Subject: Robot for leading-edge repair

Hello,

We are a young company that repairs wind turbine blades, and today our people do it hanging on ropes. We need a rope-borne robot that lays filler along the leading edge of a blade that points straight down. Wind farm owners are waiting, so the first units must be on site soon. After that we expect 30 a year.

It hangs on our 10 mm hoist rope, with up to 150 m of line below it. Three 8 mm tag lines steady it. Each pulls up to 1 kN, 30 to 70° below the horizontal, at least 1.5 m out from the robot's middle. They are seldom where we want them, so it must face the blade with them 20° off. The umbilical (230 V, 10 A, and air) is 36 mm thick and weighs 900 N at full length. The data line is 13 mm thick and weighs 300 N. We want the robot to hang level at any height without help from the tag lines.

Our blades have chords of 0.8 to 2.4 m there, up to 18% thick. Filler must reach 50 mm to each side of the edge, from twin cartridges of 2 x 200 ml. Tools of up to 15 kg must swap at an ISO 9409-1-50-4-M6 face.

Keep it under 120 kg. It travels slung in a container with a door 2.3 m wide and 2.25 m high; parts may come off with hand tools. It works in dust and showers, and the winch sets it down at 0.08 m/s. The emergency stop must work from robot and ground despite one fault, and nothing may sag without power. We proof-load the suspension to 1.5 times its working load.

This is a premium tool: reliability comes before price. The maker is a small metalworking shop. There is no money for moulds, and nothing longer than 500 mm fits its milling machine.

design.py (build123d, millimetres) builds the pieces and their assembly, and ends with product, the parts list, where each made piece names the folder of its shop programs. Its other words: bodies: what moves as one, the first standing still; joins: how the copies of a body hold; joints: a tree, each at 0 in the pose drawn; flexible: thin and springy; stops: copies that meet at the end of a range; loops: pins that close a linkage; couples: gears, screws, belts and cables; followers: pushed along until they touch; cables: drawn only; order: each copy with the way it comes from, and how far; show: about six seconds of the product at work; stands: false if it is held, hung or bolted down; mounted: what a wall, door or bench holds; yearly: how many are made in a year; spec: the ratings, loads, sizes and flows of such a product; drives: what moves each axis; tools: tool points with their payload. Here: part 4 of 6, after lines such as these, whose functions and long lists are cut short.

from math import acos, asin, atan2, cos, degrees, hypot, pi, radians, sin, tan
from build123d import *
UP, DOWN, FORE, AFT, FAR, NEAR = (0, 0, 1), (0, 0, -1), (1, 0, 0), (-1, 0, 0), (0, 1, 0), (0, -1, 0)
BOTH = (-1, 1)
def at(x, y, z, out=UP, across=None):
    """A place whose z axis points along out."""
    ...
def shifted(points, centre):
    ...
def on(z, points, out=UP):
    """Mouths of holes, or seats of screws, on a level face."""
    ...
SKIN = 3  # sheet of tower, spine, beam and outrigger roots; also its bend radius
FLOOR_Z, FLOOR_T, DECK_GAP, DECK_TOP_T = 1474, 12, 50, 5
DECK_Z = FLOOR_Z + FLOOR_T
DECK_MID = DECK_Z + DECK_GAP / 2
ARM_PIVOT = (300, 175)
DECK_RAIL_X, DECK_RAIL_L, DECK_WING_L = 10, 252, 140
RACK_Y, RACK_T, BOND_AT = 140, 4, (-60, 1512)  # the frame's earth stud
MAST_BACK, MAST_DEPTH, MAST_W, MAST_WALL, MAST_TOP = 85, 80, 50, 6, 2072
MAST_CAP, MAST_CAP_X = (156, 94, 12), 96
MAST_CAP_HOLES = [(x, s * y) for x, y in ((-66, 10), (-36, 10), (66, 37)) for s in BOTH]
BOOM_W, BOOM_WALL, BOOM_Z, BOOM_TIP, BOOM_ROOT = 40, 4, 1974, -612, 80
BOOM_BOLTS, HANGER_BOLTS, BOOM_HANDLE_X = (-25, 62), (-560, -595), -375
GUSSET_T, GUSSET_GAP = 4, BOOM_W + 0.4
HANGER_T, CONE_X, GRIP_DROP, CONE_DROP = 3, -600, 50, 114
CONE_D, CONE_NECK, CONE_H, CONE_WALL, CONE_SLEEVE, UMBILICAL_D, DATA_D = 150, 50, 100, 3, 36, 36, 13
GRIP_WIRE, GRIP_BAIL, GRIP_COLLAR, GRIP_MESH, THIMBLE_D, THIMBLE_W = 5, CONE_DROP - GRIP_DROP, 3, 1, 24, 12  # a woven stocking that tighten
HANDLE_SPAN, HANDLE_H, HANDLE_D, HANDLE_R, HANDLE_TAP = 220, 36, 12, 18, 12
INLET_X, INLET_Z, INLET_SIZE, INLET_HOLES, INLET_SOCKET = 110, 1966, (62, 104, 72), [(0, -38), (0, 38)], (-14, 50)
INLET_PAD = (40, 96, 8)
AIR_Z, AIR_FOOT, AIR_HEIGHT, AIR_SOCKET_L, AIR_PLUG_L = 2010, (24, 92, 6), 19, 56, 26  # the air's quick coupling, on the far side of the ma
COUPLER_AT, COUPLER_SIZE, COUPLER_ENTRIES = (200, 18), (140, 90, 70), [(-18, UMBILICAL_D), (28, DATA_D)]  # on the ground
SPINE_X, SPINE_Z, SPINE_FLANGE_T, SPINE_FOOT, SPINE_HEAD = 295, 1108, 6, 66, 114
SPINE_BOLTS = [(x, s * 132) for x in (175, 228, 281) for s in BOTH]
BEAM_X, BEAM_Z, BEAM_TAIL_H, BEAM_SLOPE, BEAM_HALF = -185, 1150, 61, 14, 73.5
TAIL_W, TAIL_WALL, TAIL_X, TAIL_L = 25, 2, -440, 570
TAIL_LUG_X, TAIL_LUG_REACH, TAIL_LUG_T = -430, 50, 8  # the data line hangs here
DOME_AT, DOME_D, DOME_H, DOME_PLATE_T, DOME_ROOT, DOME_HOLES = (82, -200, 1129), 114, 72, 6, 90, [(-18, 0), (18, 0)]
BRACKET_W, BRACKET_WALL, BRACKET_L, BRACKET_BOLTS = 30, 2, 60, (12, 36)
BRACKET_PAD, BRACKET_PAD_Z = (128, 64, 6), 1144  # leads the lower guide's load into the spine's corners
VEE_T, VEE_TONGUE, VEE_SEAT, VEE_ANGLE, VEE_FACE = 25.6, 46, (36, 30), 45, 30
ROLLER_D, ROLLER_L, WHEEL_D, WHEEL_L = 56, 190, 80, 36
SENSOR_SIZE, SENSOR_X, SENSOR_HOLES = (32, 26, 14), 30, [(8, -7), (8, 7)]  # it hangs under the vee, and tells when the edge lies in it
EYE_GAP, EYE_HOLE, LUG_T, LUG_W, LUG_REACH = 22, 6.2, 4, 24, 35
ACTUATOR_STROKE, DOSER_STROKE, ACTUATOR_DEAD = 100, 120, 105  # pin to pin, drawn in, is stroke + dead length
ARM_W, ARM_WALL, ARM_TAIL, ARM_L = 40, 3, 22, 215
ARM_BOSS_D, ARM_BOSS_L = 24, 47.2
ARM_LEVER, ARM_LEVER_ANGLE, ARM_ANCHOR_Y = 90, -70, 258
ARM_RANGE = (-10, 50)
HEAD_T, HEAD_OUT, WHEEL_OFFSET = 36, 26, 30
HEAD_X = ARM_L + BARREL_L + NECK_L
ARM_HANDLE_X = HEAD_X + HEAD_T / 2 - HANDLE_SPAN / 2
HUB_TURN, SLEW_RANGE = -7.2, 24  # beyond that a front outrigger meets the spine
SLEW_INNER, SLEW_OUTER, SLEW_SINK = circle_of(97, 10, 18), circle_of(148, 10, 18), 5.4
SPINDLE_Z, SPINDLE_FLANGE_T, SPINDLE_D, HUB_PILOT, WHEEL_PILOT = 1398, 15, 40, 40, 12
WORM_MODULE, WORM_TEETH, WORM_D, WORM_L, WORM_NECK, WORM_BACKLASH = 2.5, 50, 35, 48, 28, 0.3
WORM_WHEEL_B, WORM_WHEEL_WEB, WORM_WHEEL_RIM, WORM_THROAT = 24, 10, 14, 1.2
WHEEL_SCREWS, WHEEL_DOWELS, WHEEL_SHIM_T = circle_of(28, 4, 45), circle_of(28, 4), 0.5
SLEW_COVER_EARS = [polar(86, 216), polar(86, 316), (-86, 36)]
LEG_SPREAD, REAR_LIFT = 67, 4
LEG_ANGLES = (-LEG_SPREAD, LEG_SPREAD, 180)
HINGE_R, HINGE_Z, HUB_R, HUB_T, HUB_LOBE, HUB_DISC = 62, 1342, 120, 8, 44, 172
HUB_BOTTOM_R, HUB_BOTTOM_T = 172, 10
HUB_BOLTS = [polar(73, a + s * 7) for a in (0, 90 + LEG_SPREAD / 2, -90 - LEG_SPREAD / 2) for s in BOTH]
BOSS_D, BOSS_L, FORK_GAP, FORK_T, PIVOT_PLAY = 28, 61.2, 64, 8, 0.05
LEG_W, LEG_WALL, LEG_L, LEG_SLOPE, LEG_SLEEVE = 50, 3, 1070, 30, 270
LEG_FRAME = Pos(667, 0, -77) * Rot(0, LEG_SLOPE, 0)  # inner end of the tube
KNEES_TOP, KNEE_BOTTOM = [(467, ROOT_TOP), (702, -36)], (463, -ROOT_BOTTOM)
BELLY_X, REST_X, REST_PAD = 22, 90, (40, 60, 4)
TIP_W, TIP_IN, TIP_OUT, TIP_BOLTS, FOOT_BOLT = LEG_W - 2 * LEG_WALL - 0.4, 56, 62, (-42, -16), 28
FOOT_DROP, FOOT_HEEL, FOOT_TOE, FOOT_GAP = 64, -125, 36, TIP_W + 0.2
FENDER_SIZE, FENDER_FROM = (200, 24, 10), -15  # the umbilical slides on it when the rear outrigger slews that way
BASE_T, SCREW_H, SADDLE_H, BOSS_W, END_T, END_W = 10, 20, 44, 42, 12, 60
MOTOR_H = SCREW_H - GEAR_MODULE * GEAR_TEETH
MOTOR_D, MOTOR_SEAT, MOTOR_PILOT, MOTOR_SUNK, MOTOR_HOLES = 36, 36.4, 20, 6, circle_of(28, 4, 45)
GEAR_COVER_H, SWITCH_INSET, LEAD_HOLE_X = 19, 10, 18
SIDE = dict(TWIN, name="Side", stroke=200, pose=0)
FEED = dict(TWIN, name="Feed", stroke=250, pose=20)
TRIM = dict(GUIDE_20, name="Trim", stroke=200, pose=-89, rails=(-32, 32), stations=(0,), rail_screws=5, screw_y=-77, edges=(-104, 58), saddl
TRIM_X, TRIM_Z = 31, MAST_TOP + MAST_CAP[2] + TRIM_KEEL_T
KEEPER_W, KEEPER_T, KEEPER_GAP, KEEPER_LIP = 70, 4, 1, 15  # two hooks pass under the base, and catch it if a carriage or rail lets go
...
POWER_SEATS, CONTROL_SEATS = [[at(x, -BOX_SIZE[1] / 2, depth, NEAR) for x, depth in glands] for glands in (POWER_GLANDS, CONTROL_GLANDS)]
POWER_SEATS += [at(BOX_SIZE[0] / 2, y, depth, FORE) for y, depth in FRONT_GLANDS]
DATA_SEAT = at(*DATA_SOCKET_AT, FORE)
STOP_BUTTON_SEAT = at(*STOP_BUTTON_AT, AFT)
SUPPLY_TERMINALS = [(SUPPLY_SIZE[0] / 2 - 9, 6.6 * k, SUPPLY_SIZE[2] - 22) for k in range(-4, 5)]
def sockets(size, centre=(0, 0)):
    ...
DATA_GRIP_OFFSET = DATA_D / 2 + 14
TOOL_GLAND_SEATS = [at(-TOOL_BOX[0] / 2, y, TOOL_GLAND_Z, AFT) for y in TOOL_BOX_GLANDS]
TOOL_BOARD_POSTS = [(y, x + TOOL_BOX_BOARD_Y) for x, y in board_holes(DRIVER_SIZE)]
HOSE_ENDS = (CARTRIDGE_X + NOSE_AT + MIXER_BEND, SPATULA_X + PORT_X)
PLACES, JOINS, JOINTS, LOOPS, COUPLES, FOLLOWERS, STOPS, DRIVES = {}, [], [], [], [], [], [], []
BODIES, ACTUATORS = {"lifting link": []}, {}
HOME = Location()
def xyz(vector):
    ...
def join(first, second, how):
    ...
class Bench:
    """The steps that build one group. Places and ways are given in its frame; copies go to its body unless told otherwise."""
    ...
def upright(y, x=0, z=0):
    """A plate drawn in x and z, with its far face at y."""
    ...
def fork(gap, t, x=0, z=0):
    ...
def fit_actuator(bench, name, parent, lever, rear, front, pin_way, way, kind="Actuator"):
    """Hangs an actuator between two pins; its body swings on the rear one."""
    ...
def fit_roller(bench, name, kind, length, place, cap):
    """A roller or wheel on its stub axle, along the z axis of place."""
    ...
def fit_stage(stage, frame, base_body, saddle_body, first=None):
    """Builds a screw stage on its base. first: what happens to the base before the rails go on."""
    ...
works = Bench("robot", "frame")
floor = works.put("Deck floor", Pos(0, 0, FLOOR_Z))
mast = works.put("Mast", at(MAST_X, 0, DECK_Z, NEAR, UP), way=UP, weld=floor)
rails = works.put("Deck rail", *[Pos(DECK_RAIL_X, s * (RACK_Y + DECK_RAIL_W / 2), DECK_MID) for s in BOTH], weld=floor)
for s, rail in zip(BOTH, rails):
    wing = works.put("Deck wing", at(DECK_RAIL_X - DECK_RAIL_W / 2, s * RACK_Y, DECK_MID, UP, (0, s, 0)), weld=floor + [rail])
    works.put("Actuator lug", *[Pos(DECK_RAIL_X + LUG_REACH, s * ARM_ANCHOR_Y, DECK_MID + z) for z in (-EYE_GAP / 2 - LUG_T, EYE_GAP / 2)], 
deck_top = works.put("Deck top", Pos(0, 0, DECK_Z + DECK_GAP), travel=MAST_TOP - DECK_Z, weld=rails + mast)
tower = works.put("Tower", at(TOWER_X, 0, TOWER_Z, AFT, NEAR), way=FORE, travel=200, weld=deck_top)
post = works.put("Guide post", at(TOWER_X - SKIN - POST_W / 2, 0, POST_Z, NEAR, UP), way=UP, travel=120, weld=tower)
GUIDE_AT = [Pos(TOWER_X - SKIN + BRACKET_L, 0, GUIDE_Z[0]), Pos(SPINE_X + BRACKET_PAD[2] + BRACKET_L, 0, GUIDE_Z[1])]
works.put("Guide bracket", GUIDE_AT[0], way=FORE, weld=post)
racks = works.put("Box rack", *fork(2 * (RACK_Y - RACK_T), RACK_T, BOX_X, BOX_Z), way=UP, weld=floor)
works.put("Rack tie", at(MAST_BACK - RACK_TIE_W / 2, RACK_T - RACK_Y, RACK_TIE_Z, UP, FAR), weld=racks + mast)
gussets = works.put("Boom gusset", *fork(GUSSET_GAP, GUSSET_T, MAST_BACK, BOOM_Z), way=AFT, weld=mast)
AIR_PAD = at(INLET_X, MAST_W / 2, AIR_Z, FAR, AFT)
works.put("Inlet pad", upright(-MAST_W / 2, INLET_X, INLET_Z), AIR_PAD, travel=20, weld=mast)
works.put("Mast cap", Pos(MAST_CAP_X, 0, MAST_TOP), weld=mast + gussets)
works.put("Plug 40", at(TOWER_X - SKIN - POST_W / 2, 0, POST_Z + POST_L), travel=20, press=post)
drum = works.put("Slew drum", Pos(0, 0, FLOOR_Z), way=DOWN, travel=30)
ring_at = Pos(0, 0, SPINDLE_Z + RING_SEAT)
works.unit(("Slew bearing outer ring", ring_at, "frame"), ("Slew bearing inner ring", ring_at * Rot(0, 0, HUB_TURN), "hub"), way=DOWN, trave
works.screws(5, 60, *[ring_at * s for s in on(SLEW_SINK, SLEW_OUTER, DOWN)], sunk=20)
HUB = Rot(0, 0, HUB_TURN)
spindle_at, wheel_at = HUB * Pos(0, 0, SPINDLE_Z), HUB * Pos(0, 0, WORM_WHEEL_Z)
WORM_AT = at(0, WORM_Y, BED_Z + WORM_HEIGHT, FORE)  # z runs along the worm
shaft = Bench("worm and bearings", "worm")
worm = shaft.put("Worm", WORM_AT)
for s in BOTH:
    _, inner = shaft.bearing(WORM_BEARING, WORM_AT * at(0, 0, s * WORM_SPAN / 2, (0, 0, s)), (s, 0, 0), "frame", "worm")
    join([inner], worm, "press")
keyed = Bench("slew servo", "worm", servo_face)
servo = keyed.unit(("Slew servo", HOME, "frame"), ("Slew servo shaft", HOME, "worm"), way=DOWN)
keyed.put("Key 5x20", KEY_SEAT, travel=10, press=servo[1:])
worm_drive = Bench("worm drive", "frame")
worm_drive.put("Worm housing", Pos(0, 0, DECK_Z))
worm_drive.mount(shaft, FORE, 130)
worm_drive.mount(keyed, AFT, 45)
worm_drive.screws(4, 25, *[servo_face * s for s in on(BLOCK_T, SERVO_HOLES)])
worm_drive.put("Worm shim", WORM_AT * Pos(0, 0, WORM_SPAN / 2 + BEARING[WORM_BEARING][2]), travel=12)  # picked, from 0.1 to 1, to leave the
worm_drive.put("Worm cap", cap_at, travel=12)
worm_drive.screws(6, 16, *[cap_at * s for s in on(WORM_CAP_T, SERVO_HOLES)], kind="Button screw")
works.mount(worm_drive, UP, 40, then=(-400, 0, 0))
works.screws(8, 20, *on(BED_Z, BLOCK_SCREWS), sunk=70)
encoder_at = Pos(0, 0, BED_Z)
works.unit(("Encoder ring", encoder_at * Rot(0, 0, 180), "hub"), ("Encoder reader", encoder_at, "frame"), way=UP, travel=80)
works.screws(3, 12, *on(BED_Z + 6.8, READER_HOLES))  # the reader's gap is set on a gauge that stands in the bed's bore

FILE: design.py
worm_wheel = [works.copy("Worm wheel", wheel_at, "hub")]  # it is laid into the worm from the side, and the spindle comes up into it
works.steps.append({"put": worm_wheel, "path": [[0, -20, 0], [0, 0, 60]]})
rotor = Bench("slew spindle", "hub", spindle_at)
spindle = rotor.put("Slew spindle", HOME)
rotor.put("Dowel 6x20", *on(SPINDLE_TOP - 11, WHEEL_DOWELS), travel=20, press=spindle)
rotor.put("Wheel shim", Pos(0, 0, SPINDLE_TOP), travel=20)
works.mount(rotor, DOWN, 130)
works.screws(5, 30, *[spindle_at * s for s in on(6, SLEW_INNER, DOWN)], body="hub", sunk=6)
works.screws(6, 20, *[wheel_at * s for s in on(WORM_WHEEL_WEB, WHEEL_SCREWS)], body="hub", sunk=10)
works.screws(4, 8, encoder_at * Rot(0, 0, 180) * ENCODER_SET, kind="Set screw", body="hub")
works.put("Slew cover", Pos(0, 0, DECK_Z), travel=90)
works.screws(4, 10, *on(DECK_Z + 4, SLEW_COVER_EARS), sunk=70)
works.joint("slew", "hinge", "frame", "hub", ring_at, (-SLEW_RANGE - HUB_TURN, SLEW_RANGE - HUB_TURN))
works.joint("worm", "hinge", "frame", "worm", WORM_AT)
COUPLES.append({"follows": "worm", "drive": "slew", "ratio": WORM_TEETH, "between": worm + worm_wheel})
# 0.64 N m x 20 x 50 at 42%; the peak is at the 12.5 A limit. The rear outrigger takes 248 N m to push 150 m of umbilical aside at the end of the range
DRIVES.append({"joint": "slew", "by": servo, "rated": 265, "peak": 300, "speed": 10, "brake": True})

hub = Bench("hub", "hub", HUB)
hub_top = hub.put("Hub top", Pos(0, 0, SPINDLE_Z - HUB_T))
HINGES = [Rot(0, 0, angle) * Pos(HINGE_R, 0, HINGE_Z) for angle in LEG_ANGLES]
cheeks = hub.put("Hub cheek", *[hinge * place for hinge in HINGES for place in fork(FORK_GAP, FORK_T)], way=DOWN, travel=20, weld=hub_top)
LIFTS = (0, 0, REAR_LIFT)
underside = Bench("hub's bottom", "hub", HUB)
hub_bottom = underside.put("Hub bottom", Pos(0, 0, HINGE_Z + HUB_FLOOR - HUB_BOTTOM_T))
rests = [underside.put("Rest wedge" if lift else "Rest pad", hinge * Pos(REST_X, 0, HUB_FLOOR), travel=20, weld=hub_bottom) for hinge, lift in zip(HINGES, LIFTS)]
hub.mount(underside, DOWN, 30)
join(hub_bottom, cheeks, "weld")
works.mount(hub, DOWN, 30)
works.screws(8, 20, *[HUB * s for s in on(SPINDLE_Z - HUB_T, HUB_BOLTS, DOWN)], body="hub")

# Spine and lower beam: a second weldment, bolted under the deck
spine = Bench("spine", "frame")
channel = spine.put("Spine", at(SPINE_X, 0, SPINE_Z, AFT, NEAR))
spine.put("Tilt lug", *fork(FORK_GAP, FORK_T, TILT_AT[0], TILT_AT[2]), way=AFT, travel=160, weld=channel)
doubler = spine.put("Bracket pad", at(SPINE_X, 0, BRACKET_PAD_Z, FORE), travel=20, weld=channel)
spine.put("Guide bracket", GUIDE_AT[1], way=FORE, weld=doubler)
back = Bench("beam", "frame")
beam = back.put("Beam", BEAM_BACK * Rot(180, 0, 0))
yoke = Bench("tilt anchor", "frame", BEAM_TIE_AT)
tie = yoke.put("Beam tie", at(0, SKIN - BEAM_HALF, 0, UP, FAR))
yoke.put("Actuator lug", *fork(EYE_GAP, LUG_T, BEAM_TIE_W / 2 + LUG_REACH), way=FORE, travel=20, weld=tie)
back.mount(yoke, DOWN, 100)
join(tie, beam, "weld")
tails = back.put("Tail bar", *[Pos(TAIL_X, s * (BEAM_HALF - TAIL_W / 2), BEAM_Z - TAIL_W / 2) for s in BOTH], way=DOWN, travel=20, weld=beam)
back.put("Tail tie", at(TAIL_X + 30, TAIL_W - BEAM_HALF, BEAM_Z - TAIL_W / 2, UP, FAR), travel=40, weld=tails)
back.put("Dome plate", Pos(DOME_AT), way=NEAR, travel=20, weld=tails[:1])
TAIL_LUG = at(TAIL_LUG_X, BEAM_HALF + TAIL_LUG_REACH, BEAM_Z - TAIL_W / 2, FORE)
back.put("Tail lug", TAIL_LUG, way=FAR, travel=20, weld=tails[1:])
spine.mount(back, AFT, 200)
join(beam, channel, "weld")
spine.put("Spine rib", BEAM_END, way=UP, travel=150, weld=beam + channel)
spine.put("Spine flange", Pos(0, 0, FLOOR_Z - SPINE_FLANGE_T), travel=20, weld=channel)
for s, tail in zip(BOTH, tails):
    spine.put("Plug 25", at(TAIL_X, s * (BEAM_HALF - TAIL_W / 2), BEAM_Z - TAIL_W / 2, AFT), travel=20, press=[tail])
tilt_actuator = fit_actuator(spine, "tilt", "frame", "tool arm", TILT_REAR, TILT_FRONT, NEAR, spine.way(DOWN, BEAM_BACK), "Tilt actuator")
spine.pin(6, at(*TILT_REAR, NEAR), EYE_GAP + 2 * LUG_T)
works.steps += [{"group": spine.name, "steps": spine.steps}, {"put": ["@" + spine.name], "path": [[0, 0, -10], [20, 0, 0], [0, 0, -400]]}]
works.screws(8, 16, *on(FLOOR_Z - SPINE_FLANGE_T, SPINE_BOLTS, DOWN))

# Rope trim and lifting link
TRIM_FRAME = at(TRIM_X, 0, TRIM_Z, UP, AFT)
works.mount(fit_stage(TRIM, TRIM_FRAME, "frame", "lifting link"), UP, 80)
works.screws(8, 30, *on(MAST_TOP, shifted(MAST_CAP_HOLES, (MAST_CAP_X, 0)), DOWN), sunk=150)
SLIDER = TRIM_FRAME * Pos(TRIM["pose"], 0, 0)
link = Bench("lifting link", "lifting link", SLIDER * Pos(0, 0, TRIM["top"]))
LINK_TOP = LINK_FOOT[2] + LINK_L
foot = link.put("Link foot", HOME)
link.put("Link tube", at(0, 0, LINK_FOOT[2], NEAR, UP), way=UP, weld=foot)
link.put("Link plug", at(0, 0, LINK_TOP, NEAR, UP) * Pos(0, LINK_W / 2 - LINK_WALL - PLUG_W / 2, 0), way=UP, travel=PLUG_L + 10)
link.screws(5, 8, *[at(-LINK_W / 2, 0, LINK_TOP - z, AFT) for z in LINK_SCREWS])
link.bolts(8, 50, LINK_W, *[at(0, LINK_W / 2, LINK_TOP - z, FAR) for z in LINK_BOLTS])
RING_AT = Pos(PLUG_W / 2 + LINK_WALL - LINK_W / 2, 0, LINK_TOP)
hoist_ring = link.unit(("Swivel", RING_AT, None), ("Swivel ring", RING_AT * Pos(0, 0, RING_EYE), None), way=UP, travel=30)
works.mount(link, UP, 30)
works.screws(8, 25, *[link.frame * s for s in on(LINK_FOOT[2], TRIM["bolts"])], body="lifting link")
FAR_SIDE, NEAR_SIDE = [SLIDER * at(0, edge, 0, (0, s, 0), (-s, 0, 0)) for s, edge in zip(BOTH, saddle_edges(TRIM))]  # of the slider, with y up
for side, way in ((FAR_SIDE, FAR), (NEAR_SIDE, NEAR)):
    works.put("Keeper", side * Rot(0, -90, 0), way=way, travel=30, body="lifting link")
works.screws(6, 16, *[FAR_SIDE * s for s in on(KEEPER_T, KEEPER_SCREWS)], body="lifting link")
works.put("Camera arm", NEAR_SIDE * Pos(0, 0, KEEPER_T), travel=20, body="lifting link")
works.screws(6, 20, *[NEAR_SIDE * s for s in on(KEEPER_T + CAMERA_ARM_T, KEEPER_SCREWS)], body="lifting link")
camera_at = NEAR_SIDE * Pos(*MAST_CAMERA_AT, KEEPER_T + CAMERA_ARM_T)
works.put("Camera", camera_at, travel=20, body="lifting link")
works.screws(4, 12, *[camera_at * s for s in on(8, CAMERA_HOLES)], body="lifting link", sunk=40)

# Edge guides
for level, guide_at in zip(("upper", "lower"), GUIDE_AT):
    guide = Bench(f"{level} guide", "frame", guide_at)
    guide.put("Guide vee", HOME)
    sensor_at = at(SENSOR_X, 0, -VEE_T / 2, DOWN)
    guide.put("Guide sensor", sensor_at, travel=20)
    guide.screws(3, 12, *[sensor_at * s for s in on(6, SENSOR_HOLES)], sunk=8)
    for side, place in zip(("near", "far"), VEE_SEATS):
        fit_roller(guide, f"{level} {side} roller", "Roller", ROLLER_L, place, "Roller cap")
    works.mount(guide, FORE, 60)
    works.bolts(6, 40, BRACKET_W, *[guide_at * at(-x, 0, BRACKET_W / 2) for x in BRACKET_BOLTS])

# Side arms; the far one is the near one turned over
for s, side in zip(BOTH, ("near", "far")):
    name, pivot = f"{side} arm", Pos(ARM_PIVOT[0], s * ARM_PIVOT[1], DECK_MID)
    arm = Bench(name, name, pivot * Rot(90 + 90 * s, 0, 0))
    bar = arm.put("Arm tube", HOME)
    hinge = arm.put("Arm boss", HOME, weld=bar)
    arm.put("Arm lever", Pos(0, 0, -EYE_GAP / 2 - LUG_T), Pos(0, 0, EYE_GAP / 2), way=NEAR, travel=20, weld=bar)
    arm.bushes(12, hinge, HOME, ARM_BOSS_L)
    arm.put("Arm barrel", at(ARM_L, 0, 0, FORE, UP), travel=60)
    head = at(HEAD_X, 0, 0, FORE)
    arm.put("Arm head", head, travel=45)
    arm.put("Handle", at(ARM_HANDLE_X, 0, -s * ARM_W / 2, (0, 0, -s)), travel=20)
    arm.screws(6, 50, *[at(ARM_HANDLE_X + k * HANDLE_SPAN / 2, 0, s * ARM_W / 2, (0, 0, s)) for k in BOTH])
    buffer = head * at(-HEAD_OUT, 0, HEAD_T / 2, AFT)
    arm.put("Buffer", buffer, travel=20)
    arm.screws(5, 12, buffer * Pos(0, 0, 5), sunk=9)
    fit_roller(arm, f"{side} wheel", "Wheel", WHEEL_L, head * Pos(WHEEL_OFFSET, 0, HEAD_T), "Wheel cap")
    works.mount(arm, FORE, 80)
    works.pin(12, pivot * Pos(0, 0, (DECK_TOP_T - FLOOR_T) / 2), FLOOR_T + DECK_GAP + DECK_TOP_T)
    rear, front = (DECK_RAIL_X + LUG_REACH, s * ARM_ANCHOR_Y, DECK_MID), (arm.frame * Pos(ARM_PIN)).position
    actuator = fit_actuator(works, name, "frame", name, rear, front, (0, 0, s), (0, s, 0))
    works.pin(6, at(*rear, DOWN), EYE_GAP + 2 * LUG_T)
    works.pin(6, Pos(front), EYE_GAP + 2 * LUG_T, body=name)
    arm.joint(name, "hinge", "frame", name, at(0, 0, 0, DOWN), ARM_RANGE)
    DRIVES.append({"joint": name, "by": actuator, "rated": 76, "peak": 88, "speed": 12, "brake": True})  # 1000 N on the lever at its worst and best angle; it has no brake, but locks itself

# Tool arm, side stage, carrier and feed stage
SIDE_FRAME, FEED_FRAME = TILT * at(SIDE_X, 0, SIDE_Z, UP, FAR), TILT * at(FEED_X, 0, FEED_Z, DOWN, FORE)
carrier = Bench("carrier", "carrier", TILT)
roof = carrier.put("Carrier roof", Pos(0, 0, CARRIER_TOP - ROOF_T))
cheeks = carrier.put("Carrier cheek", *fork(2 * FEED["edges"][1], CARRIER_T), way=DOWN, travel=170, weld=roof)
carrier.put("Front hood", upright(0), way=FORE, weld=cheeks)
carrier.put("Rear hood", upright(0), way=AFT, weld=cheeks)
carrier.put("Carrier floor", Pos(0, 0, FEED_Z + BASE_T), way=DOWN, travel=20, weld=cheeks)


def under_carrier(unit):
    unit.mount(carrier, DOWN, 30)
    unit.screws(5, 20, *on(0, CARRIER_SCREWS), kind="Button screw")


feed = fit_stage(FEED, FEED_FRAME, "carrier", "tool", under_carrier)
flange_at = Pos(FEED["pose"], 0, SADDLE_H)
feed.put("Tool flange", flange_at, travel=20, body="tool")
feed.screws(6, 14, *[flange_at * s for s in on(FLANGE_SIZE[2] - 6, FEED["bolts"])], body="tool", sunk=6)


def onto_carrier(unit):
    unit.mount(feed, DOWN, 30)
    unit.screws(5, 16, *on(0, ROOF_SCREWS), kind="Button screw")


stages = fit_stage(SIDE, SIDE_FRAME, "carrier", "tool arm", onto_carrier)
lever = Bench("tool arm", "tool arm", TILT)
foot = lever.put("Tool arm foot", at(SIDE_X, 0, ARM_FOOT_Z, UP, FAR))
cheeks = lever.put("Tool arm cheek", *fork(EYE_GAP, LUG_T), way=UP, weld=foot)
for s, ((x0, z0), (x1, z1)), start in zip(BOTH, (ARM_FRONT, ARM_REAR), WEB_FROM):
    edge = Pos(x0, 0, z0) * Rot(0, -degrees(atan2(z1 - z0, x1 - x0)), 0)
    lever.put("Tool arm web", edge * at(start + WEB_L / 2, 0, -s * LUG_T, (0, 0, s)), travel=20, weld=cheeks)
hinge = lever.put("Pivot boss", upright(0), weld=cheeks)
lever.bushes(16, hinge, upright(0), BOSS_L)
stages.mount(lever, UP, 20)
stages.screws(6, 16, *on(SADDLE_H + ARM_FOOT[2], SIDE["bolts"]), body="tool arm", sunk=190)
works.mount(stages, DOWN, 260)
works.pin(16, at(*TILT_AT, NEAR), FORK_GAP + 2 * FORK_T)
works.pin(6, at(*TILT_FRONT, NEAR), EYE_GAP + 2 * LUG_T, body="tool arm")
lever.joint("tilt", "hinge", "frame", "tool arm", upright(0), TILT_RANGE)
DRIVES.append({"joint": "tilt", "by": tilt_actuator, "rated": 117, "peak": 129, "speed": 8, "brake": True})  # it has no brake, but locks itself
dome_at = Pos(DOME_AT) * Pos(0, 0, DOME_PLATE_T)
works.put("Dome camera", dome_at, travel=30)
works.screws(4, 14, *[dome_at * s for s in on(-DOME_PLATE_T, DOME_HOLES, DOWN)])


# Control boxes
def fit_board(bench, piece, place, size):
    posts = [place * s for s in on(0, board_holes(size))]
    bench.put("Standoff", *posts, travel=10)
    bench.put(piece, place * Pos(0, 0, STANDOFF_L), travel=20)
    bench.screws(3, 6, *[p * Pos(0, 0, STANDOFF_L + BOARD_T) for p in posts])


def fit_glands(bench, seats):
    bench.put("Gland", *seats, travel=14)
    bench.put("Gland nut", *[s * at(0, 0, -BOX_WALL, DOWN) for s in seats], travel=10)


def fit_earth_stud(bench, place, t):
    """The toothed washer bites through the oxide, and keeps the lug off the aluminium; the stud is sealed with contact grease."""
    bench.screws(5, 16, place * at(0, 0, -t, DOWN))
    for piece, height in (("Contact washer M5", CONTACT_WASHER[2]), ("Earth lug", EARTH_LUG[2]), ("Lock washer M5", LOCK_WASHER[2]), ("Lock nut M5", 0)):
        bench.put(piece, place, travel=20)
        place = place * Pos(0, 0, height)


BOND = upright(-RACK_Y, *BOND_AT) * Rot(0, 0, -90)
fit_earth_stud(works, BOND, RACK_T)
POWER_BOX, CONTROL_BOX = at(BOX_X, -RACK_Y, BOX_Z, NEAR), at(BOX_X, RACK_Y, BOX_Z, FAR, AFT)
PANEL_Z = BOX_BOSS + PANEL_SIZE[2]
for kind, frame, glands in (("Power", POWER_BOX, POWER_SEATS), ("Control", CONTROL_BOX, CONTROL_SEATS)):
    box, inside = Bench(f"{kind.lower()} box", "frame", frame), Bench(f"{kind.lower()} panel", "frame", frame * Pos(0, 0, PANEL_Z))
    box.put(f"{kind} box", HOME)
    inside.put(f"{kind} panel", Pos(0, 0, -PANEL_SIZE[2]))
    if kind == "Power":
        inside.put("Power supply", Pos(SUPPLY_AT), travel=20)
        inside.screws(4, 8, *on(-PANEL_SIZE[2], shifted(SUPPLY_HOLES, SUPPLY_AT), DOWN))
        rail = inside.put("Mounting rail", Pos(0, DIN_Y), travel=20)
        inside.screws(4, 6, *[at(x, DIN_Y, 1) for x in DIN_HOLES])
        for device, x in DIN_DEVICES[::-1]:
            inside.put(device, Pos(x, DIN_Y), way=AFT, travel=x + DIN_L / 2 + 40, clamp=rail)
        for spot in EARTH_STUDS:
            fit_earth_stud(inside, Pos(spot), PANEL_SIZE[2])
    else:
        fit_board(inside, "Controller board", Pos(CONTROLLER_AT), CONTROLLER_SIZE)
        for centre in DRIVERS_AT:
            fit_board(inside, "Driver board", Pos(centre), DRIVER_SIZE)
        for device, centre, size in (("Slew amplifier", SERVO_DRIVE_AT, SERVO_DRIVE_SIZE), ("Network switch", NETWORK_AT, NETWORK_SIZE)):
            inside.put(device, Pos(centre), travel=20)
            inside.screws(4, 6, *on(2, ear_holes(size, centre)))
    box.mount(inside, UP, BOX_SIZE[2])
    fit_glands(box, glands)
    if kind == "Power":
        box.put("Stop button", STOP_BUTTON_SEAT, travel=50)
        box.put("Stop button nut", STOP_BUTTON_SEAT * at(0, 0, -BOX_WALL, DOWN), travel=45)
    else:
        box.unit(("Data socket", DATA_SEAT, None), ("Data plug", DATA_SEAT, None), way=FORE, travel=20)
        box.put("Gland nut", DATA_SEAT * at(0, 0, -BOX_WALL, DOWN), travel=14)
    outward = xyz((frame * Pos(UP)).position - frame.position)
    works.mount(box, outward, 40)
    works.bolts(6, 30, PANEL_Z + RACK_T, *[frame * s for s in on(PANEL_Z, BOX_BOLTS)])
    door = Bench(f"{kind.lower()} box door", "frame", frame * Pos(0, 0, BOX_SIZE[2] + BOX_DOOR))
    door.put("Box door", Pos(0, 0, -BOX_DOOR))
    door.put("Fan mat", Pos(FAN_AT), travel=10)
    door.put("Fan grille", Pos(FAN_AT), travel=10)
    door.put("Fan", Pos(*FAN_AT, -BOX_WALL), way=DOWN, travel=40)
    door.bolts(4, 45, GRILLE_SIZE[2] + BOX_WALL + 25, *on(GRILLE_SIZE[2], shifted(FAN_HOLES, FAN_AT)), kind="Button screw")
    door.put("Louvre mat", Pos(LOUVRE_AT), travel=10)
    door.put("Louvre", Pos(LOUVRE_AT), travel=10)
    door.bolts(4, 20, LOUVRE_SIZE[2] - 3 + BOX_WALL, *on(LOUVRE_SIZE[2] - 3, shifted(LOUVRE_HOLES, LOUVRE_AT)), kind="Button screw")
    works.mount(door, outward, 40)
    works.screws(5, 25, *[door.frame * s for s in on(-20, DOOR_SCREWS)], sunk=20)

# Umbilical boom
boom = Bench("boom", "frame", Pos(0, 0, BOOM_Z))
bar = boom.put("Boom", HOME)
boom.put("Boom sleeve", *[upright(0, x) for x in BOOM_BOLTS + HANGER_BOLTS], travel=BOOM_W + 5, glue=bar)  # retaining compound
boom.put("Handle", at(BOOM_HANDLE_X, 0, -BOOM_W / 2, DOWN), travel=20)
boom.screws(6, 50, *[at(BOOM_HANDLE_X + s * HANDLE_SPAN / 2, 0, BOOM_W / 2) for s in BOTH])
for s, place in zip(BOTH, fork(BOOM_W, HANGER_T, CONE_X)):
    boom.put("Cone hanger", place, way=(0, s, 0), travel=20)
boom.bolts(8, 60, BOOM_W + 2 * HANGER_T, *[at(x, -BOOM_W / 2 - HANGER_T, 0, NEAR) for x in HANGER_BOLTS])
stocking = Bench("umbilical grip", "frame", boom.frame * Pos(CONE_X, 0, -GRIP_DROP))
grip = stocking.put("Umbilical grip", HOME)
stocking.put("Cone", Pos(0, 0, -GRIP_BAIL), travel=200, glue=grip)
stocking.put("Grip spacer", *[at(0, s * THIMBLE_W / 2, 0, (0, s, 0)) for s in BOTH], travel=20)
boom.mount(stocking, DOWN, 50)
boom.bolts(8, 60, BOOM_W + 2 * HANGER_T, at(CONE_X, -BOOM_W / 2 - HANGER_T, -GRIP_DROP, NEAR))
works.mount(boom, AFT, 150)
works.bolts(8, 60, GUSSET_GAP + 2 * GUSSET_T, *[at(x, -GUSSET_GAP / 2 - GUSSET_T, BOOM_Z, NEAR) for x in BOOM_BOLTS])
DATA_GRIP = Pos(TAIL_LUG.position) * Pos(-GRIP_WIRE / 2, 0, 0) * Rot(0, 0, 90)
works.put("Data grip", DATA_GRIP, way=AFT, travel=20)
works.bolts(6, 25, GRIP_WIRE + TAIL_LUG_T, TAIL_LUG * at(0, 0, -GRIP_WIRE, DOWN))
inlet_at = upright(-MAST_W / 2 - INLET_PAD[2], INLET_X, INLET_Z)
INLET_PLUG = inlet_at * at(INLET_SOCKET[0], INLET_SIZE[1] / 2, INLET_SOCKET[1], FAR)  # it lifts off in 14, and stands clear of the trim
works.unit(("Mains inlet", inlet_at, None), ("Mains inlet cap", INLET_PLUG, None), way=NEAR, travel=30)
works.screws(5, 14, *[inlet_at * s for s in on(8, INLET_HOLES)], sunk=INLET_SIZE[2] - 6)
air_at = AIR_PAD * Pos(0, 0, INLET_PAD[2])
AIR_PLUG = air_at * at(AIR_SOCKET_L / 2, 0, AIR_HEIGHT, FORE)  # with the mains, air and data plugs pulled and the bolts of their grips drawn, both lines come off the robot
works.unit(("Air socket", air_at, None), ("Air plug", AIR_PLUG, None), way=FAR, travel=30)
works.screws(5, 12, *[air_at * s for s in on(AIR_FOOT[2], INLET_HOLES)])
works.put("Ground coupler", Pos(COUPLER_AT), body="lifting link")

# Filler tool
tool = Bench("tool", "tool", TILT)
MID = TOOL_Z - TOOL_W / 2
near_rail = tool.put("Near rail", Pos(NEAR_RAIL[0], -TOOL_Y, MID))
cross = tool.put("Cross tube", *[at(x, TOOL_W / 2 - TOOL_Y, MID, UP, FAR) for x in CROSS_X], way=FAR, travel=20, weld=near_rail)
far_rail = tool.put("Far rail", Pos(FAR_RAIL[0], TOOL_Y, MID), way=FAR, travel=20, weld=cross)
legs = [tool.put("Tool leg", at(x, y, TOOL_Z - TOOL_W, NEAR, DOWN), way=DOWN, travel=20, weld=near_rail if y < 0 else far_rail) for x, y in FEET]
cartridge_at = at(CARTRIDGE_X, -TOOL_Y, DOSER_Z, FORE)
anchor, cradle, holder = [tool.put(piece, at(x, -TOOL_Y, DOSER_Z, FORE), way=UP, travel=20, weld=near_rail)
                          for piece, x in (("Doser anchor", DOSER_ANCHOR - LUG_REACH - HOLDER_T), ("Doser cradle", CRADLE_X), ("Cartridge holder", CARTRIDGE_X))]
tool.put("Actuator lug", *[Pos(0, -TOOL_Y) * place for place in fork(EYE_GAP, LUG_T, DOSER_ANCHOR, DOSER_Z)], way=FORE, travel=20, weld=anchor)
for s, place in zip(BOTH, fork(2 * (HOLDER_HALF - TIE_T), TIE_T, 0, DOSER_Z)):
    tool.put("Doser tie", Pos(0, -TOOL_Y) * place, way=(0, s, 0), travel=20, weld=anchor + cradle + holder)
post = tool.put("Box post", at(STAND_X, STAND_POST_Y, TOOL_Z, FORE, UP), way=UP, travel=20, weld=cross[:1])
tool.put("Box stand", at(STAND_X, STAND_Y, STAND_TOP, FORE), way=NEAR, travel=20, weld=near_rail + post)
valve_at = upright(RAIL_SIDE - STAND_T, VALVE_X, VALVE_Z)
camera_face = Pos(TOOL_CAMERA_X, -TOOL_Y) * Rot(0, 0, TOOL_CAMERA_YAW) * upright(-STAND_T / 2, 0, TOOL_CAMERA_Z)
tool_camera_at = camera_face * Rot(0, 0, TOOL_CAMERA_PITCH)
for piece, place in (("Valve plate", valve_at), ("Camera plate", camera_face)):
    tool.put(piece, place * Pos(0, 0, -STAND_T), travel=20, weld=near_rail)
yawed = Pos(SCANNER_POST) * Rot(0, 0, SCANNER_YAW)
scanner_face = yawed * upright(-TOOL_W / 2, 0, SCANNER_Z) * Rot(0, 0, SCANNER_TILT)
foot = tool.put("Scanner foot", Pos(*SCANNER_POST, TOOL_Z), travel=20, weld=near_rail)
post = tool.put("Scanner post", yawed * at(0, 0, TOOL_Z + SCANNER_FOOT_T, FORE, UP), way=UP, travel=20, weld=foot)
tool.put("Scanner plate", scanner_face, travel=20, weld=post)
tool.put("Tool bridge", upright(0, TOOL_X, BRIDGE_Z), way=UP, travel=20, weld=cross[1:])
WALLS = [Pos(HOUSING_X, s * HOUSING_IN, TOOL_Z) * Rot(0, 0, s * HOUSING_SPLAY) * upright(SKIN * (s < 0)) for s in BOTH]
SPATULA_AT, walls = Pos(SPATULA_X, 0, DOSER_Z), []
for s, side, place in zip(BOTH, ("Near", "Far"), WALLS):
    prong = Bench(f"{side.lower()} prong", "tool", TILT)
    shell = prong.put(f"{side} housing", at(HOUSING_X, s * HOUSING_IN, TOOL_Z, FORE))
    walls += prong.put("Housing wall", place, way=(0, -s, 0), travel=20, weld=shell)
    prong.put("Wing stay", upright(s * HOUSING_OUT + STAY_SIZE[2] * (s > 0), WING_X + STAY_SIZE[0] / 2, WING_Z - STAY_DROP + STAY_SIZE[1] / 2), way=(0, s, 0), travel=20, weld=shell)
    tool.mount(prong, UP, 150)
    join(shell, far_rail if s > 0 else near_rail, "weld")
tool.put("Spatula backing", SPATULA_AT * at(BACKING_X - BACKING_T, 0, 0, FORE), travel=320, weld=walls)
for wall, place in zip(walls, WALLS):
    tool.put("Edge trim", place * Pos(HOUSING_L, HOUSING_H / 2), way=xyz((place * Pos(FORE)).position - place.position), travel=20, glue=[wall])
for leg, place in zip(legs, on(TOOL_Z - TOOL_W - FOOT_L, FEET, DOWN)):
    tool.put("Rubber foot", place, travel=20, press=leg)
spigot_at = Pos(TOOL_X, 0, BRIDGE_Z)
spigot = tool.put("Tool spigot", spigot_at, travel=20)

tool.screws(5, 16, *[spigot_at * s for s in on(-BRIDGE_T, SPIGOT_SCREWS, DOWN)])
tool.put("Dowel 6x16", spigot_at * Pos(*TOOL_DOWEL, SPIGOT_H - 10), travel=20, press=spigot)

charge = Bench("cartridge and mixer", "tool", TILT * cartridge_at)  # to reload, the plungers are drawn back, the mixer is unscrewed and the cartridge lifted out
PISTON_Z = YOKE_X + YOKE_W / 2 + PLUNGER_L + PISTON_PLAY - CARTRIDGE_X
cartridge, *pistons = charge.unit(("Cartridge", HOME, None), *[("Cartridge piston", Pos(x, y, PISTON_Z), f"{part} piston") for part, (x, y) in zip(("resin", "hardener"), BARRELS)], way=UP)
mixer = charge.put("Static mixer", Pos(0, 0, NOSE_AT), travel=20)
tool.mount(charge, UP, 130)
tool.screws(4, 12, *[cartridge_at * s for s in on(-CARTRIDGE_FLANGE, CARTRIDGE_SCREWS, DOWN)])
# Band, hose and mixer hold the mixed filler, and are changed after each job; the band comes off with four screws in the open, and the leaves stay
bow = Bench("spatula", "tool", TILT * SPATULA_AT)
band = bow.put("Spatula", HOME)
port = bow.put("Filler port", HOME, way=AFT, travel=20, glue=band)
bow.put("Spatula lip", *[at(0, 0, s * (SPATULA_H - LIP_W) / 2, FORE) for s in BOTH], travel=20, glue=band)
for s in BOTH:
    bow.put("Spatula leaf", Rot(90 - 90 * s, 0, 0), way=AFT, travel=60)
    clamp = at(CLAMP_X, s * (LEAF_Y + SPATULA_T), 0, (0, s, 0))
    bow.put("Spatula clamp", clamp, travel=10)
    bow.screws(4, 10, *[clamp * hole for hole in on(-SPATULA_T - LEAF_T, CLAMP_HOLES, DOWN)], kind="Button screw")
tool.mount(bow, FORE, 320)
for clamp in [SPATULA_AT * at(BACKING_X + LEAF_T, s * CLAMP_Y, 0, FORE) for s in BOTH]:
    tool.put("Spatula clamp", clamp, travel=10)
    tool.screws(4, 12, *[clamp * hole for hole in on(-LEAF_T - BACKING_T, CLAMP_HOLES, DOWN)])
loop = Bench("filler hose", "tool", TILT * Pos(0, 0, DOSER_Z))
hose = loop.put("Filler hose", HOME)
loop.put("Hose clip", *[Pos(x, 0, -HOSE_TOP - HOSE_ON / 2) for x in HOSE_ENDS], travel=HOSE_ON, clamp=hose)
tool.mount(loop, DOWN, 120)
join(hose, mixer + port, "press")
tool.put("Air nozzle", NOZZLE_AT, travel=20)
tool.bolts(4, 25, 16 + HOUSING_T, *[NOZZLE_AT * s for s in on(16, NOZZLE_HOLES)], then=tool.way((0, 50, -55)))
for s, side in zip(BOTH, ("Near", "Far")):
    wing_at = Pos(WING_X, s * (HOUSING_OUT + STAY_SIZE[2]), WING_Z)
    tool.put(f"{side} wing", wing_at, way=(0, s, 0), travel=40)
    tool.screws(4, 14, *[wing_at * at(x, s * (WING_T + WING_RIB[1]), z, (0, s, 0)) for x, z in WING_SCREWS], kind="Button screw")

rams = Bench("plungers", "plungers", TILT * Pos(YOKE_X, -TOOL_Y, DOSER_Z))
rams.put("Doser yoke", HOME)
plungers = [at(YOKE_W / 2, 0, z, FORE) for _, z in BARRELS]
discs = rams.put("Plunger", *plungers, travel=20)
rams.screws(6, 45, *[p * at(0, 0, -YOKE_W, DOWN) for p in plungers])
tool.steps += [{"group": rams.name, "steps": rams.steps}, {"put": ["@" + rams.name], "path": [tool.way(move) for move in ((-32, 0, 0), (0, 0, 90), (-400, 0, 0))]}]
doser_at = at(DOSER_ANCHOR, -TOOL_Y, DOSER_Z, FORE, DOWN)
pushed_in = {name: tool.way((38, 0, 0)) for name in BODIES["plungers"] + pistons}
doser = [tool.copy("Doser actuator", doser_at), tool.copy("Doser rod", doser_at * Pos(0, 0, YOKE_X - DOSER_ANCHOR), "plungers")]
tool.step(doser, tool.way(UP), 120, aside=pushed_in)
tool.pin(6, upright(-TOOL_Y, DOSER_ANCHOR, DOSER_Z), EYE_GAP + 2 * LUG_T)
tool.pin(6, upright(-TOOL_Y, YOKE_X, DOSER_Z), YOKE_W, body="plungers")
tool.joint("doser", "slide", "tool", "plungers", doser_at, (-DOSER_POSE, DOSER_STROKE - DOSER_POSE))
for part, piston, disc, (x, y) in zip(("resin", "hardener"), pistons, discs, BARRELS):
    charge.joint(f"{part} piston", "slide", "tool", f"{part} piston", Pos(x, y, PISTON_Z), (0, round(BARREL_FLOOR - PISTON_Z - PISTON_L, 1)))
    FOLLOWERS.append({"joint": f"{part} piston", "between": [piston, disc], "toward": -1})  # the filler presses it against its plunger
# Its driver limits it to 1.5 A: 4 bar in both barrels, for 1.6 ml/s of a 100 Pa s paste; it has no brake, but locks itself
DRIVES.append({"joint": "doser", "by": doser, "rated": 1500, "peak": 1500, "speed": 6, "brake": True})

scanner_at = scanner_face * Pos(0, 0, SCANNER_PLATE_T)
tool.put("Scanner", scanner_at, travel=20)
tool.screws(5, 16, *[scanner_at * s for s in on(SCANNER_LUG, SCANNER_HOLES)], sunk=40)
regulator_at = upright(STAND_Y, STAND_X, REGULATOR_Z)
regulator = tool.unit(("Regulator", regulator_at, None), ("Regulator knob", regulator_at * at(0, 52, 36, FAR), None), way=NEAR, travel=30)
join(regulator[1:], regulator[:1], "press")  # the knob comes clipped on, and is pushed down to lock its setting
tool.screws(5, 14, *[regulator_at * s for s in on(REGULATOR_LUG, REGULATOR_HOLES)], sunk=64)
tool.put("Air valve", valve_at, travel=20)
tool.screws(3, 22, *[valve_at * s for s in on(18, VALVE_HOLES)])
tool.put("Camera", tool_camera_at, travel=20)
tool.screws(4, 12, *[tool_camera_at * s for s in on(8, CAMERA_HOLES)], sunk=40)
tool_box_at = Pos(STAND_X, TOOL_BOX_Y, STAND_TOP)
tool.put("Tool box", tool_box_at, travel=20)
tool.put("Tool switch", tool_box_at * Pos(*TOOL_SWITCH_AT, BOX_WALL), travel=TOOL_BOX[2])
tool.screws(4, 10, *[tool_box_at * at(x, y, BOX_WALL + 2 * (y == TOOL_SWITCH_AT[1])) for x, y in TOOL_BOX_SCREWS], sunk=60)
tool.put("Driver board", tool_box_at * Pos(0, TOOL_BOX_BOARD_Y, STANDOFF_L) * Rot(0, 0, 90), travel=TOOL_BOX[2])
tool.screws(3, 8, *[tool_box_at * s for s in on(STANDOFF_L + BOARD_T, TOOL_BOARD_POSTS)])
TOOL_SOCKETS = (0, 3)  # power and data are plugged, so that the tool comes off with four screws and its air tube
fit_glands(tool, [tool_box_at * s for k, s in enumerate(TOOL_GLAND_SEATS) if k not in TOOL_SOCKETS])
for place in [tool_box_at * TOOL_GLAND_SEATS[k] for k in TOOL_SOCKETS]:
    tool.unit(("Panel socket", place, None), ("Cable plug", place, None), way=AFT, travel=20)
    tool.put("Gland nut", place * at(0, 0, -BOX_WALL, DOWN), travel=14)
tool.put("Tool box lid", tool_box_at * Pos(0, 0, TOOL_BOX[2]), travel=20)
tool.screws(4, 16, *[tool_box_at * s for s in on(TOOL_BOX[2] + TOOL_BOX_LID - 6, TOOL_BOX_CORNERS)], sunk=6)
works.mount(tool, tool.way(DOWN), 30)
works.screws(6, 30, *[TILT * spigot_at * s for s in on(-BRIDGE_T, TOOL_SCREWS, DOWN)], body="tool", sunk=230)

# Outriggers
TIP_FRAME = LEG_FRAME * Pos(LEG_L, 0, 0)
LEG_FRAMES = {}
for side, hinge, lift, rest in zip(("near", "far", "rear"), HINGES, LIFTS, rests):
    name = f"{side} outrigger"
    leg = Bench(name, name, HUB * hinge * Rot(0, -lift, 0))
    LEG_FRAMES[name] = leg.frame
    bar = leg.put("Leg tube", LEG_FRAME)
    sides = [leg.put("Root side", place, way=(0, s, 0), travel=20, weld=bar)[0] for s, place in zip(BOTH, fork(LEG_W, SKIN))]
    root = leg.put("Pivot boss", upright(0), weld=sides)
    belly = leg.put("Root belly", upright(0), way=xyz((Rot(0, LEG_SLOPE, 0) * Pos(DOWN)).position), travel=30, weld=sides + bar)  # its seams are ground flush where it rests
    leg.put("Root back", upright(0), way=UP, travel=30, weld=sides + bar)
    leg.bushes(16, root, upright(0), BOSS_L)
    if side == "rear":
        (x0, z0), (x1, z1) = KNEES_TOP
        edge = upright(LEG_W / 2 + SKIN, x0, z0) * Rot(0, 0, degrees(atan2(z1 - z0, x1 - x0)))
        leg.put("Fender", edge * at(FENDER_FROM, -FENDER_SIZE[1], 0, DOWN), travel=20, glue=sides[1:])
    leg.put("Leg tip", TIP_FRAME, way=xyz((Rot(0, LEG_SLOPE, 0) * Pos(FORE)).position), travel=TIP_IN + 10)
    leg.bolts(6, 60, LEG_W, *[TIP_FRAME * at(x, -LEG_W / 2, 0, NEAR) for x in TIP_BOLTS])
    leg.unit(("Swivel", TIP_FRAME * at(TIP_OUT, 0, 0, FORE, UP), None), ("Swivel ring", TIP_FRAME * at(TIP_OUT + RING_EYE, 0, 0, FORE, UP), None), way=xyz((Rot(0, LEG_SLOPE, 0) * Pos(FORE)).position), travel=30)
    ankle = Pos((TIP_FRAME * Pos(FOOT_BOLT, 0, 0)).position)
    skid = Bench(f"{side} foot", name, leg.frame * ankle * Pos(0, 0, -FOOT_DROP))
    sole = skid.put("Foot sole", HOME)
    skid.put("Foot cheek", *fork(FOOT_GAP, SKIN), way=UP, travel=20, weld=sole)
    leg.mount(skid, DOWN, 90)
    leg.bolts(8, 65, FOOT_GAP + 2 * SKIN, ankle * at(0, -FOOT_GAP / 2 - SKIN, 0, NEAR))
    works.mount(leg, leg.way(FORE), 110)
    works.pin(16, HUB * hinge * at(0, 0, 0, FAR if side == "far" else NEAR), FORK_GAP + 2 * FORK_T, body="hub", then=leg.way((300, 0, 0)))
    leg.joint(name, "hinge", "hub", name, upright(0), (0, round(LEG_LIFT - lift, 2)), holds_by="load")  # it hangs on its stop; a tag line that pulls flatter than 22 degrees lifts it
    STOPS.append({"joint": name, "at": 0, "between": belly + rest})


# ---------------------------------------------------------------- cables, hoses and ropes

CABLES, PLUG_Z = [], STANDOFF_L + BOARD_T + 4
CABLE, AIR, WHITE, RED, BLUE, EARTH = "black rubber", "#2f74b5 plastic", "white plastic", "red plastic", "blue plastic", "#9ab82a plastic"


def way(frame, *points, body="frame"):
    """Corners of a cable's way, given in a frame."""
    return [(body, (frame * Pos(p)).position) for p in points]


def lay(d, finish, *stretches):
    """A cable along straight lines from corner to corner; each corner is rounded as widely as its neighbours allow."""
    bodies, corners = zip(*[corner for stretch in stretches for corner in stretch])
    lines = [b - a for a, b in zip(corners, corners[1:])]
    ways = [line.normalized() for line in lines]
    turns = [0, *[tan(radians(a.get_angle(b)) / 2) for a, b in zip(ways, ways[1:])], 0]
    radii = [line.length / max(turns[k] + turns[k + 1], 0.001) for k, line in enumerate(lines)]
    through = [(bodies[0], corners[0], ways[0])]
    for k in range(1, len(lines)):
        reach = min(radii[k - 1], radii[k]) * turns[k]
        through += [(bodies[k], corners[k] - ways[k - 1] * reach, ways[k - 1]), (bodies[k], corners[k] + ways[k] * reach, ways[k])]
    through.append((bodies[-1], corners[-1], ways[-1]))
    kept = through[:1] + [spot for back, spot in zip(through, through[1:-1]) if min((spot[1] - other[1]).length for other in (back, through[-1])) > 2] + through[-1:]
    CABLES.append({"d": d, "finish": finish, "through": [[body, xyz(point), xyz(heading)] for body, point, heading in kept]})


def jumper(d, finish, frame, start, end, height, body="frame"):
    """A wire that arches from one terminal to another."""
    lay(d, finish, way(frame, start, (*start[:2], height), (*end[:2], height), end, body=body))


def entry(frame, gland, terminal, outside=53, body="frame"):
    """In through a gland, and down on to a terminal."""
    return way(frame * gland, (0, 0, 27 + outside), (0, 0, 27), (0, 0, -10), (0, 0, -64), body=body) + way(frame, (*terminal[:2], terminal[2] + 60), terminal, body=body)


def plug(plugs, centre, name):
    return (*shifted([plugs[name]], centre)[0], PANEL_Z + PLUG_Z)


def din_terminal(k, pole, side):
    """A terminal of the kth device on the rail, in its upper (1) or lower (-1) row."""
    device, x = DIN_DEVICES[k]
    width, height, depth, poles = DIN_SIZES[device]
    return x + width * ((pole + 0.5) / poles - 0.5), DIN_Y + side * (height / 2 - 6), PANEL_Z + depth - 20


def stage_leads(stage, frame, tail, body):
    """Wires the limit switches to the motor's rear cap, and gives the start of its cable."""
    y, rear = stage["screw_y"], 96 + tail - span(stage) / 2 - MOTOR_SUNK
    for s, (x, _) in zip(BOTH, switch_spots(stage)):
        down = LEAD_HOLE_X - 4 * s
        lay(3, CABLE, way(frame, (x - 10 * s, y, 2.3), (down + 12 * s, y + 2.5 * s, 2.3), (down, y + 2.5 * s, 2.3), (down, y + 2.5 * s, MOTOR_H + 8), (rear, y + 2.5 * s, MOTOR_H + 8), body=body))
    return way(frame, (rear, y, MOTOR_H - 4), (rear + 32, y, MOTOR_H - 4), body=body)


def actuator_lead(place, body):
    return way(place, (-38, 0, 4), (-38, 0, -22), body=body)


# Rails
#   230 V 10 A   ground station, umbilical, inlet, earth-leakage breaker, both supplies; the earth core, the supplies and the frame's bond each have a stud on the panel
#   24 V logic   logic supply, 2.5 A: controller, both switches, cameras, scanner, fans, safety relay, contactor coils; it stays on at a stop or an overload
#   24 V drives  power supply, 42 A, two 40 A contactors in series, terminal block: a 15 A fuse for the slew amplifier, 10 A for each driver beside it, 4 A for the tool's;
#                all drives take 27 A at their ratings, and 34 A at their limits
#   5 V          a converter on each board, 0.5 A: encoders and potentiometers; the amplifier feeds the slew's two encoders
# Loads, and the limit set on each channel; the drivers report each motor's current, which gives the grip, the tool's pressure and the filler's
#   slew 11 A, limit 12.5 A, and brake   slew amplifier; one cable for power and brake, one for the motor's encoder, one for the ring encoder
#   near and far arm 3 A, limit 3.75 A   driver 1, one cable each for motor, potentiometer and end switches
#   trim 1.5 A, limit 2.25 A             driver 2; its cable also takes its encoder and two limit switches
#   tilt 3 A, limit 3.75 A               driver 2
#   side and feed 2 A, limit 3 A         driver 3, with their brake outputs; each cable also takes an encoder and two limit switches
#   doser 1.5 A, limit 1.5 A; air valve  driver 4 in the tool box, on the tool's power cable and data cable (CAN, Ethernet, logic rail)
#   cameras and scanner                  the switches, with 24 V on spare pairs; the link to the ground is optical fibre
#   fans 0.1 A                           terminal block (power box), controller (control box)
#   guide sensors                        the spare inputs of driver 1, one cable each
#   stop buttons                         two channels of the safety relay, each through its own contact in the robot's button and in the ground station's, on its own pair of the data line;
#                                        a short between the channels, or one that fails to open, trips the relay and locks it out
#   contactor coils 0.1 A                each on its own contact of the safety relay: either cuts the drive rail, and the brakes close. Both mirror contacts lie in the relay's feedback loop,
#                                        so a welded pole bars the restart. The controller reads the third contact, and feeds the coils only after a fresh start order
# CAN runs from the controller through the amplifier and drivers 1 to 3 to driver 4, and has 120 ohms at these two ends
UNDER = FLOOR_Z - 16  # cables cross under the deck at this height
AMPLIFIER, SWITCH = [[(x, y, z + PANEL_Z) for x, y, z in sockets(*unit)] for unit in ((SERVO_DRIVE_SIZE, SERVO_DRIVE_AT), (NETWORK_SIZE, NETWORK_AT))]
MOTORS = [plug(DRIVER_PLUGS, centre, f"motor {k}") for centre in DRIVERS_AT for k in (1, 2)]
BREAKER, LOGIC, SAFETY, CONTACTOR, SECOND, BLOCK = range(len(DIN_DEVICES))
SUPPLY = [(SUPPLY_AT[0] + x, SUPPLY_AT[1] + y, PANEL_Z + z) for x, y, z in SUPPLY_TERMINALS]
# Ways of the terminal block: 0 to 4 are bridged to the drive rail, 5 and 6 to the logic rail, 7 to 9 to 0 V
FUSED = [[din_terminal(BLOCK, k, s) for k in range(DIN_SIZES["Terminal block"][3])] for s in BOTH]
MAINS_EARTH, SUPPLY_EARTH, FRAME_EARTH = [(x, y - EARTH_LUG[3] + 3, PANEL_Z + 5.5) for x, y in EARTH_STUDS]
FAN_LEAD = (FAN_AT[0] - 28, FAN_AT[1] - 12, BOX_SIZE[2] + BOX_DOOR - BOX_WALL - 25)
STOP_TAIL = (STOP_BUTTON_AT[0] + 44, *STOP_BUTTON_AT[1:])


def mouth(socket_floor):
    return (*socket_floor[:2], socket_floor[2] + 8)


def to_control(k, terminal):
    return entry(CONTROL_BOX, CONTROL_SEATS[k], terminal)


def to_power(k, terminal):
    return entry(POWER_BOX, POWER_SEATS[k], terminal)


def ground(k, landing, *points):
    y, z = COUPLER_AT[1] + COUPLER_ENTRIES[k][0], COUPLER_SIZE[2] / 2
    return way(HOME, *points, (landing, y, z), (COUPLER_AT[0] - 96, y, z), (COUPLER_AT[0] - COUPLER_SIZE[0] / 2, y, z), body="lifting link")


def on_tool(*points):
    return way(TILT, *points, body="tool")

def to_tool_box(k, *inside):
    """A cable passes its gland; at a socket it ends in its plug, and the socket's tails go on."""
    place, within = TILT * tool_box_at * TOOL_GLAND_SEATS[k], way(TILT * tool_box_at, *inside, body="tool")
    if k in TOOL_SOCKETS:
        lay(5, CABLE, way(place, (0, 0, -14), body="tool"), within)
        return way(place, (0, 0, PLUG_H + 50), (0, 0, PLUG_H), body="tool")
    return way(place, (0, 0, 90), (0, 0, 27), (0, 0, -10), body="tool") + within


def tool_plug(name):
    x, y = DRIVER_PLUGS[name]
    return -y, x + TOOL_BOX_BOARD_Y, PLUG_Z


def down_to(k, terminal):
    return to_tool_box(k, (terminal[0], TOOL_BOX_GLANDS[k], TOOL_GLAND_Z), terminal)


# Ropes
top = link.frame * RING_AT * Pos(0, 0, RING_EYE + RING_SIZE[1])
lay(10, "#b3404a fabric", way(top, (0, 0, RING_WIRE / 2), (0, 0, 300), body="lifting link"))
for name, frame in LEG_FRAMES.items():
    lay(8, "#c0683c fabric", way(frame * TIP_FRAME * Pos(TIP_OUT + RING_EYE + RING_SIZE[1] + RING_WIRE / 2, 0, 0), (0, 0, 0), (60, 0, 0), (330, 0, -20), body=name))

# From the ground to the boom, and down the mast
NECK_Z = BOOM_Z - CONE_DROP  # the sheath ends here, and the cores go on
lay(UMBILICAL_D, CABLE, way(HOME, (CONE_X, 0, NECK_Z), (CONE_X, 0, 1570), (CONE_X, 0, 1330), (-470, 0, 940), (-276, 0, 480)), ground(0, -105))
lay(4, "#4d6782 plastic", way(HOME, (CONE_X - 18, -BOOM_W / 2 - HANGER_T, NECK_Z + 50), (-740, -20, 1890), (-820, -10, 1800), (-745, 0, 1742), (CONE_X - UMBILICAL_D / 2, 0, 1750)))  # the umbilical's safety lanyard
# The data line hangs on its grip; above that it is slack, and passes outside the rear outrigger's sweep
DATA_WAY = ground(1, -290, (-349, 100, 434))[::-1] + way(DATA_GRIP, (DATA_GRIP_OFFSET, 0, -330), (DATA_GRIP_OFFSET, 0, -200), (DATA_GRIP_OFFSET, 0, -44), (DATA_GRIP_OFFSET, 0, 30))
DATA_WAY += way(HOME, (-660, 335, 1290), (-715, 375, 1400), (-745, 365, 1700), (-690, 325, 1816), (-450, 250, 1806)) + way(CONTROL_BOX * DATA_SEAT, (0, 0, PLUG_H + 60), (0, 0, PLUG_H))
DATA_TAIL = way(CONTROL_BOX * DATA_SEAT, (0, 0, -14), (0, 0, -64))
lay(DATA_D, CABLE, DATA_WAY)
lay(4, CABLE, DATA_TAIL, way(CONTROL_BOX, (*SWITCH[0][:2], DATA_SOCKET_AT[2]), SWITCH[0]))  # the fibres, from the socket to the switch
BOOM_SIDE = BOOM_W / 2 + 10
lay(11, CABLE, way(HOME, (CONE_X, -7, NECK_Z), (CONE_X, -12, NECK_Z + 26), (-540, -12, NECK_Z + 30), (-520, BOOM_SIDE, 1925), (-480, BOOM_SIDE, BOOM_Z - 6), (-260, BOOM_SIDE, BOOM_Z - 6), (-170, BOOM_SIDE + 4, BOOM_Z + 6),
                   (-100, BOOM_SIDE, BOOM_Z + 44), (-40, -40, 2034)), way(INLET_PLUG, (-80, 0, 22), (-20, 0, 22)))
MAST_WAYS = [[(156, -50, 1900), (156, -56, 1790), (166, -110, 1700)], [(182, -8, 1950), (200, -6, 1800), (222, -4, 1600)], [(98, -46, 1880), (104, -46, 1700), (150, -78, 1600)]]
for corners in MAST_WAYS:
    lay(28, CABLE, way(HOME, *corners))  # corrugated conduits
MAINS_WAY = way(inlet_at, (INLET_SIZE[0] / 2, 29, 36), (INLET_SIZE[0] / 2 + 44, 29, 30)) + way(HOME, *MAST_WAYS[0], (180, -170, 1678), (250, -230, 1676))
lay(13, CABLE, MAINS_WAY, to_power(4, din_terminal(BREAKER, 0, -1)))
lay(3, EARTH, MAINS_WAY, to_power(4, MAINS_EARTH))  # its earth core
AIR_IN = (STAND_X - 20, STAND_Y - 44, REGULATOR_Z - 24)
lay(8, AIR, way(HOME, (CONE_X, 7, NECK_Z), (CONE_X, 12, NECK_Z + 20), (-560, 14, NECK_Z + 22), (-535, BOOM_SIDE + 10, 1925), (-500, BOOM_SIDE, BOOM_Z + 6), (-260, BOOM_SIDE, BOOM_Z + 6), (-170, BOOM_SIDE - 4, BOOM_Z + 29),
                (-90, 6, BOOM_Z + 29), (-40, 30, BOOM_Z + 38)), way(AIR_PLUG, (0, 0, AIR_PLUG_L + 50), (0, 0, AIR_PLUG_L), (0, 0, AIR_PLUG_L - 14)))
lay(8, AIR, way(AIR_PLUG, (0, 0, 14 - AIR_SOCKET_L), (0, 0, -AIR_SOCKET_L), (0, 0, -AIR_SOCKET_L - 46)),
    way(HOME, (182, -8, AIR_Z), *MAST_WAYS[1], (222, -20, UNDER - 40), (104, -70, UNDER - 40), (40, -170, 1430), (-60, -200, 1410), (-122, -170, 1318), (-146, -108, 1110), (-146, 24, 1010)),
    on_tool((-470, 70, -250), (-580, -120, -320), (-570, -250, -340), (-520, *AIR_IN[1:]), (STAND_X - 36, *AIR_IN[1:]), AIR_IN))
lay(8, CABLE, stage_leads(TRIM, TRIM_FRAME, 14, "frame"), way(HOME, (20, 90, 2020), (110, 84, 1984), (180, 70, 1984), (182, -4, 1990), *MAST_WAYS[1], (222, 20, UNDER), (112, 84, UNDER), (112, 230, UNDER)), to_control(0, MOTORS[2]))
# The mast camera's lead hangs in a loop, for the trim's travel
lay(7, CABLE, way(camera_at, (0, -7, 22), (0, -40, 22), body="lifting link"), way(HOME, (30, -116, 2040), (24, -120, 1860), (70, -70, 1850), (92, -50, 1900), *MAST_WAYS[2], (200, -62, 1560), (206, 30, UNDER - 12), (112, 72, UNDER - 12), (72, 200, UNDER)),
    to_control(1, SWITCH[1]))

# Between the boxes, and to the drives on the deck
RAILS_WAY = way(HOME, (-40, -200, UNDER), (-120, -100, UNDER), (-120, 100, UNDER), (-48, 220, UNDER))
lay(13, CABLE, to_power(1, FUSED[0][0])[::-1], RAILS_WAY, to_control(4, mouth(AMPLIFIER[0])))
CORES = [(RED, k, plug(DRIVER_PLUGS, centre, "power")) for k, centre in enumerate(DRIVERS_AT, 1)] + [(RED, 5, plug(CONTROLLER_PLUGS, CONTROLLER_AT, "power")), (BLUE, 8, mouth(AMPLIFIER[0]))]
for finish, fuse, terminal in CORES:  # its pairs for each driver and for the logic rail, and the amplifier's return
    lay(4, finish, to_power(1, FUSED[0][fuse])[::-1], RAILS_WAY, to_control(4, terminal))
lay(7, EARTH, to_power(2, FRAME_EARTH)[::-1], way(BOND, (0, -64, 60), (0, -50, 4.5), (0, -EARTH_LUG[3], 4.5)))  # bonds the frame
STOP_WAY = way(POWER_BOX * POWER_SEATS[3], (0, 0, -64), (0, 0, -10), (0, 0, 27), (0, 0, 80))
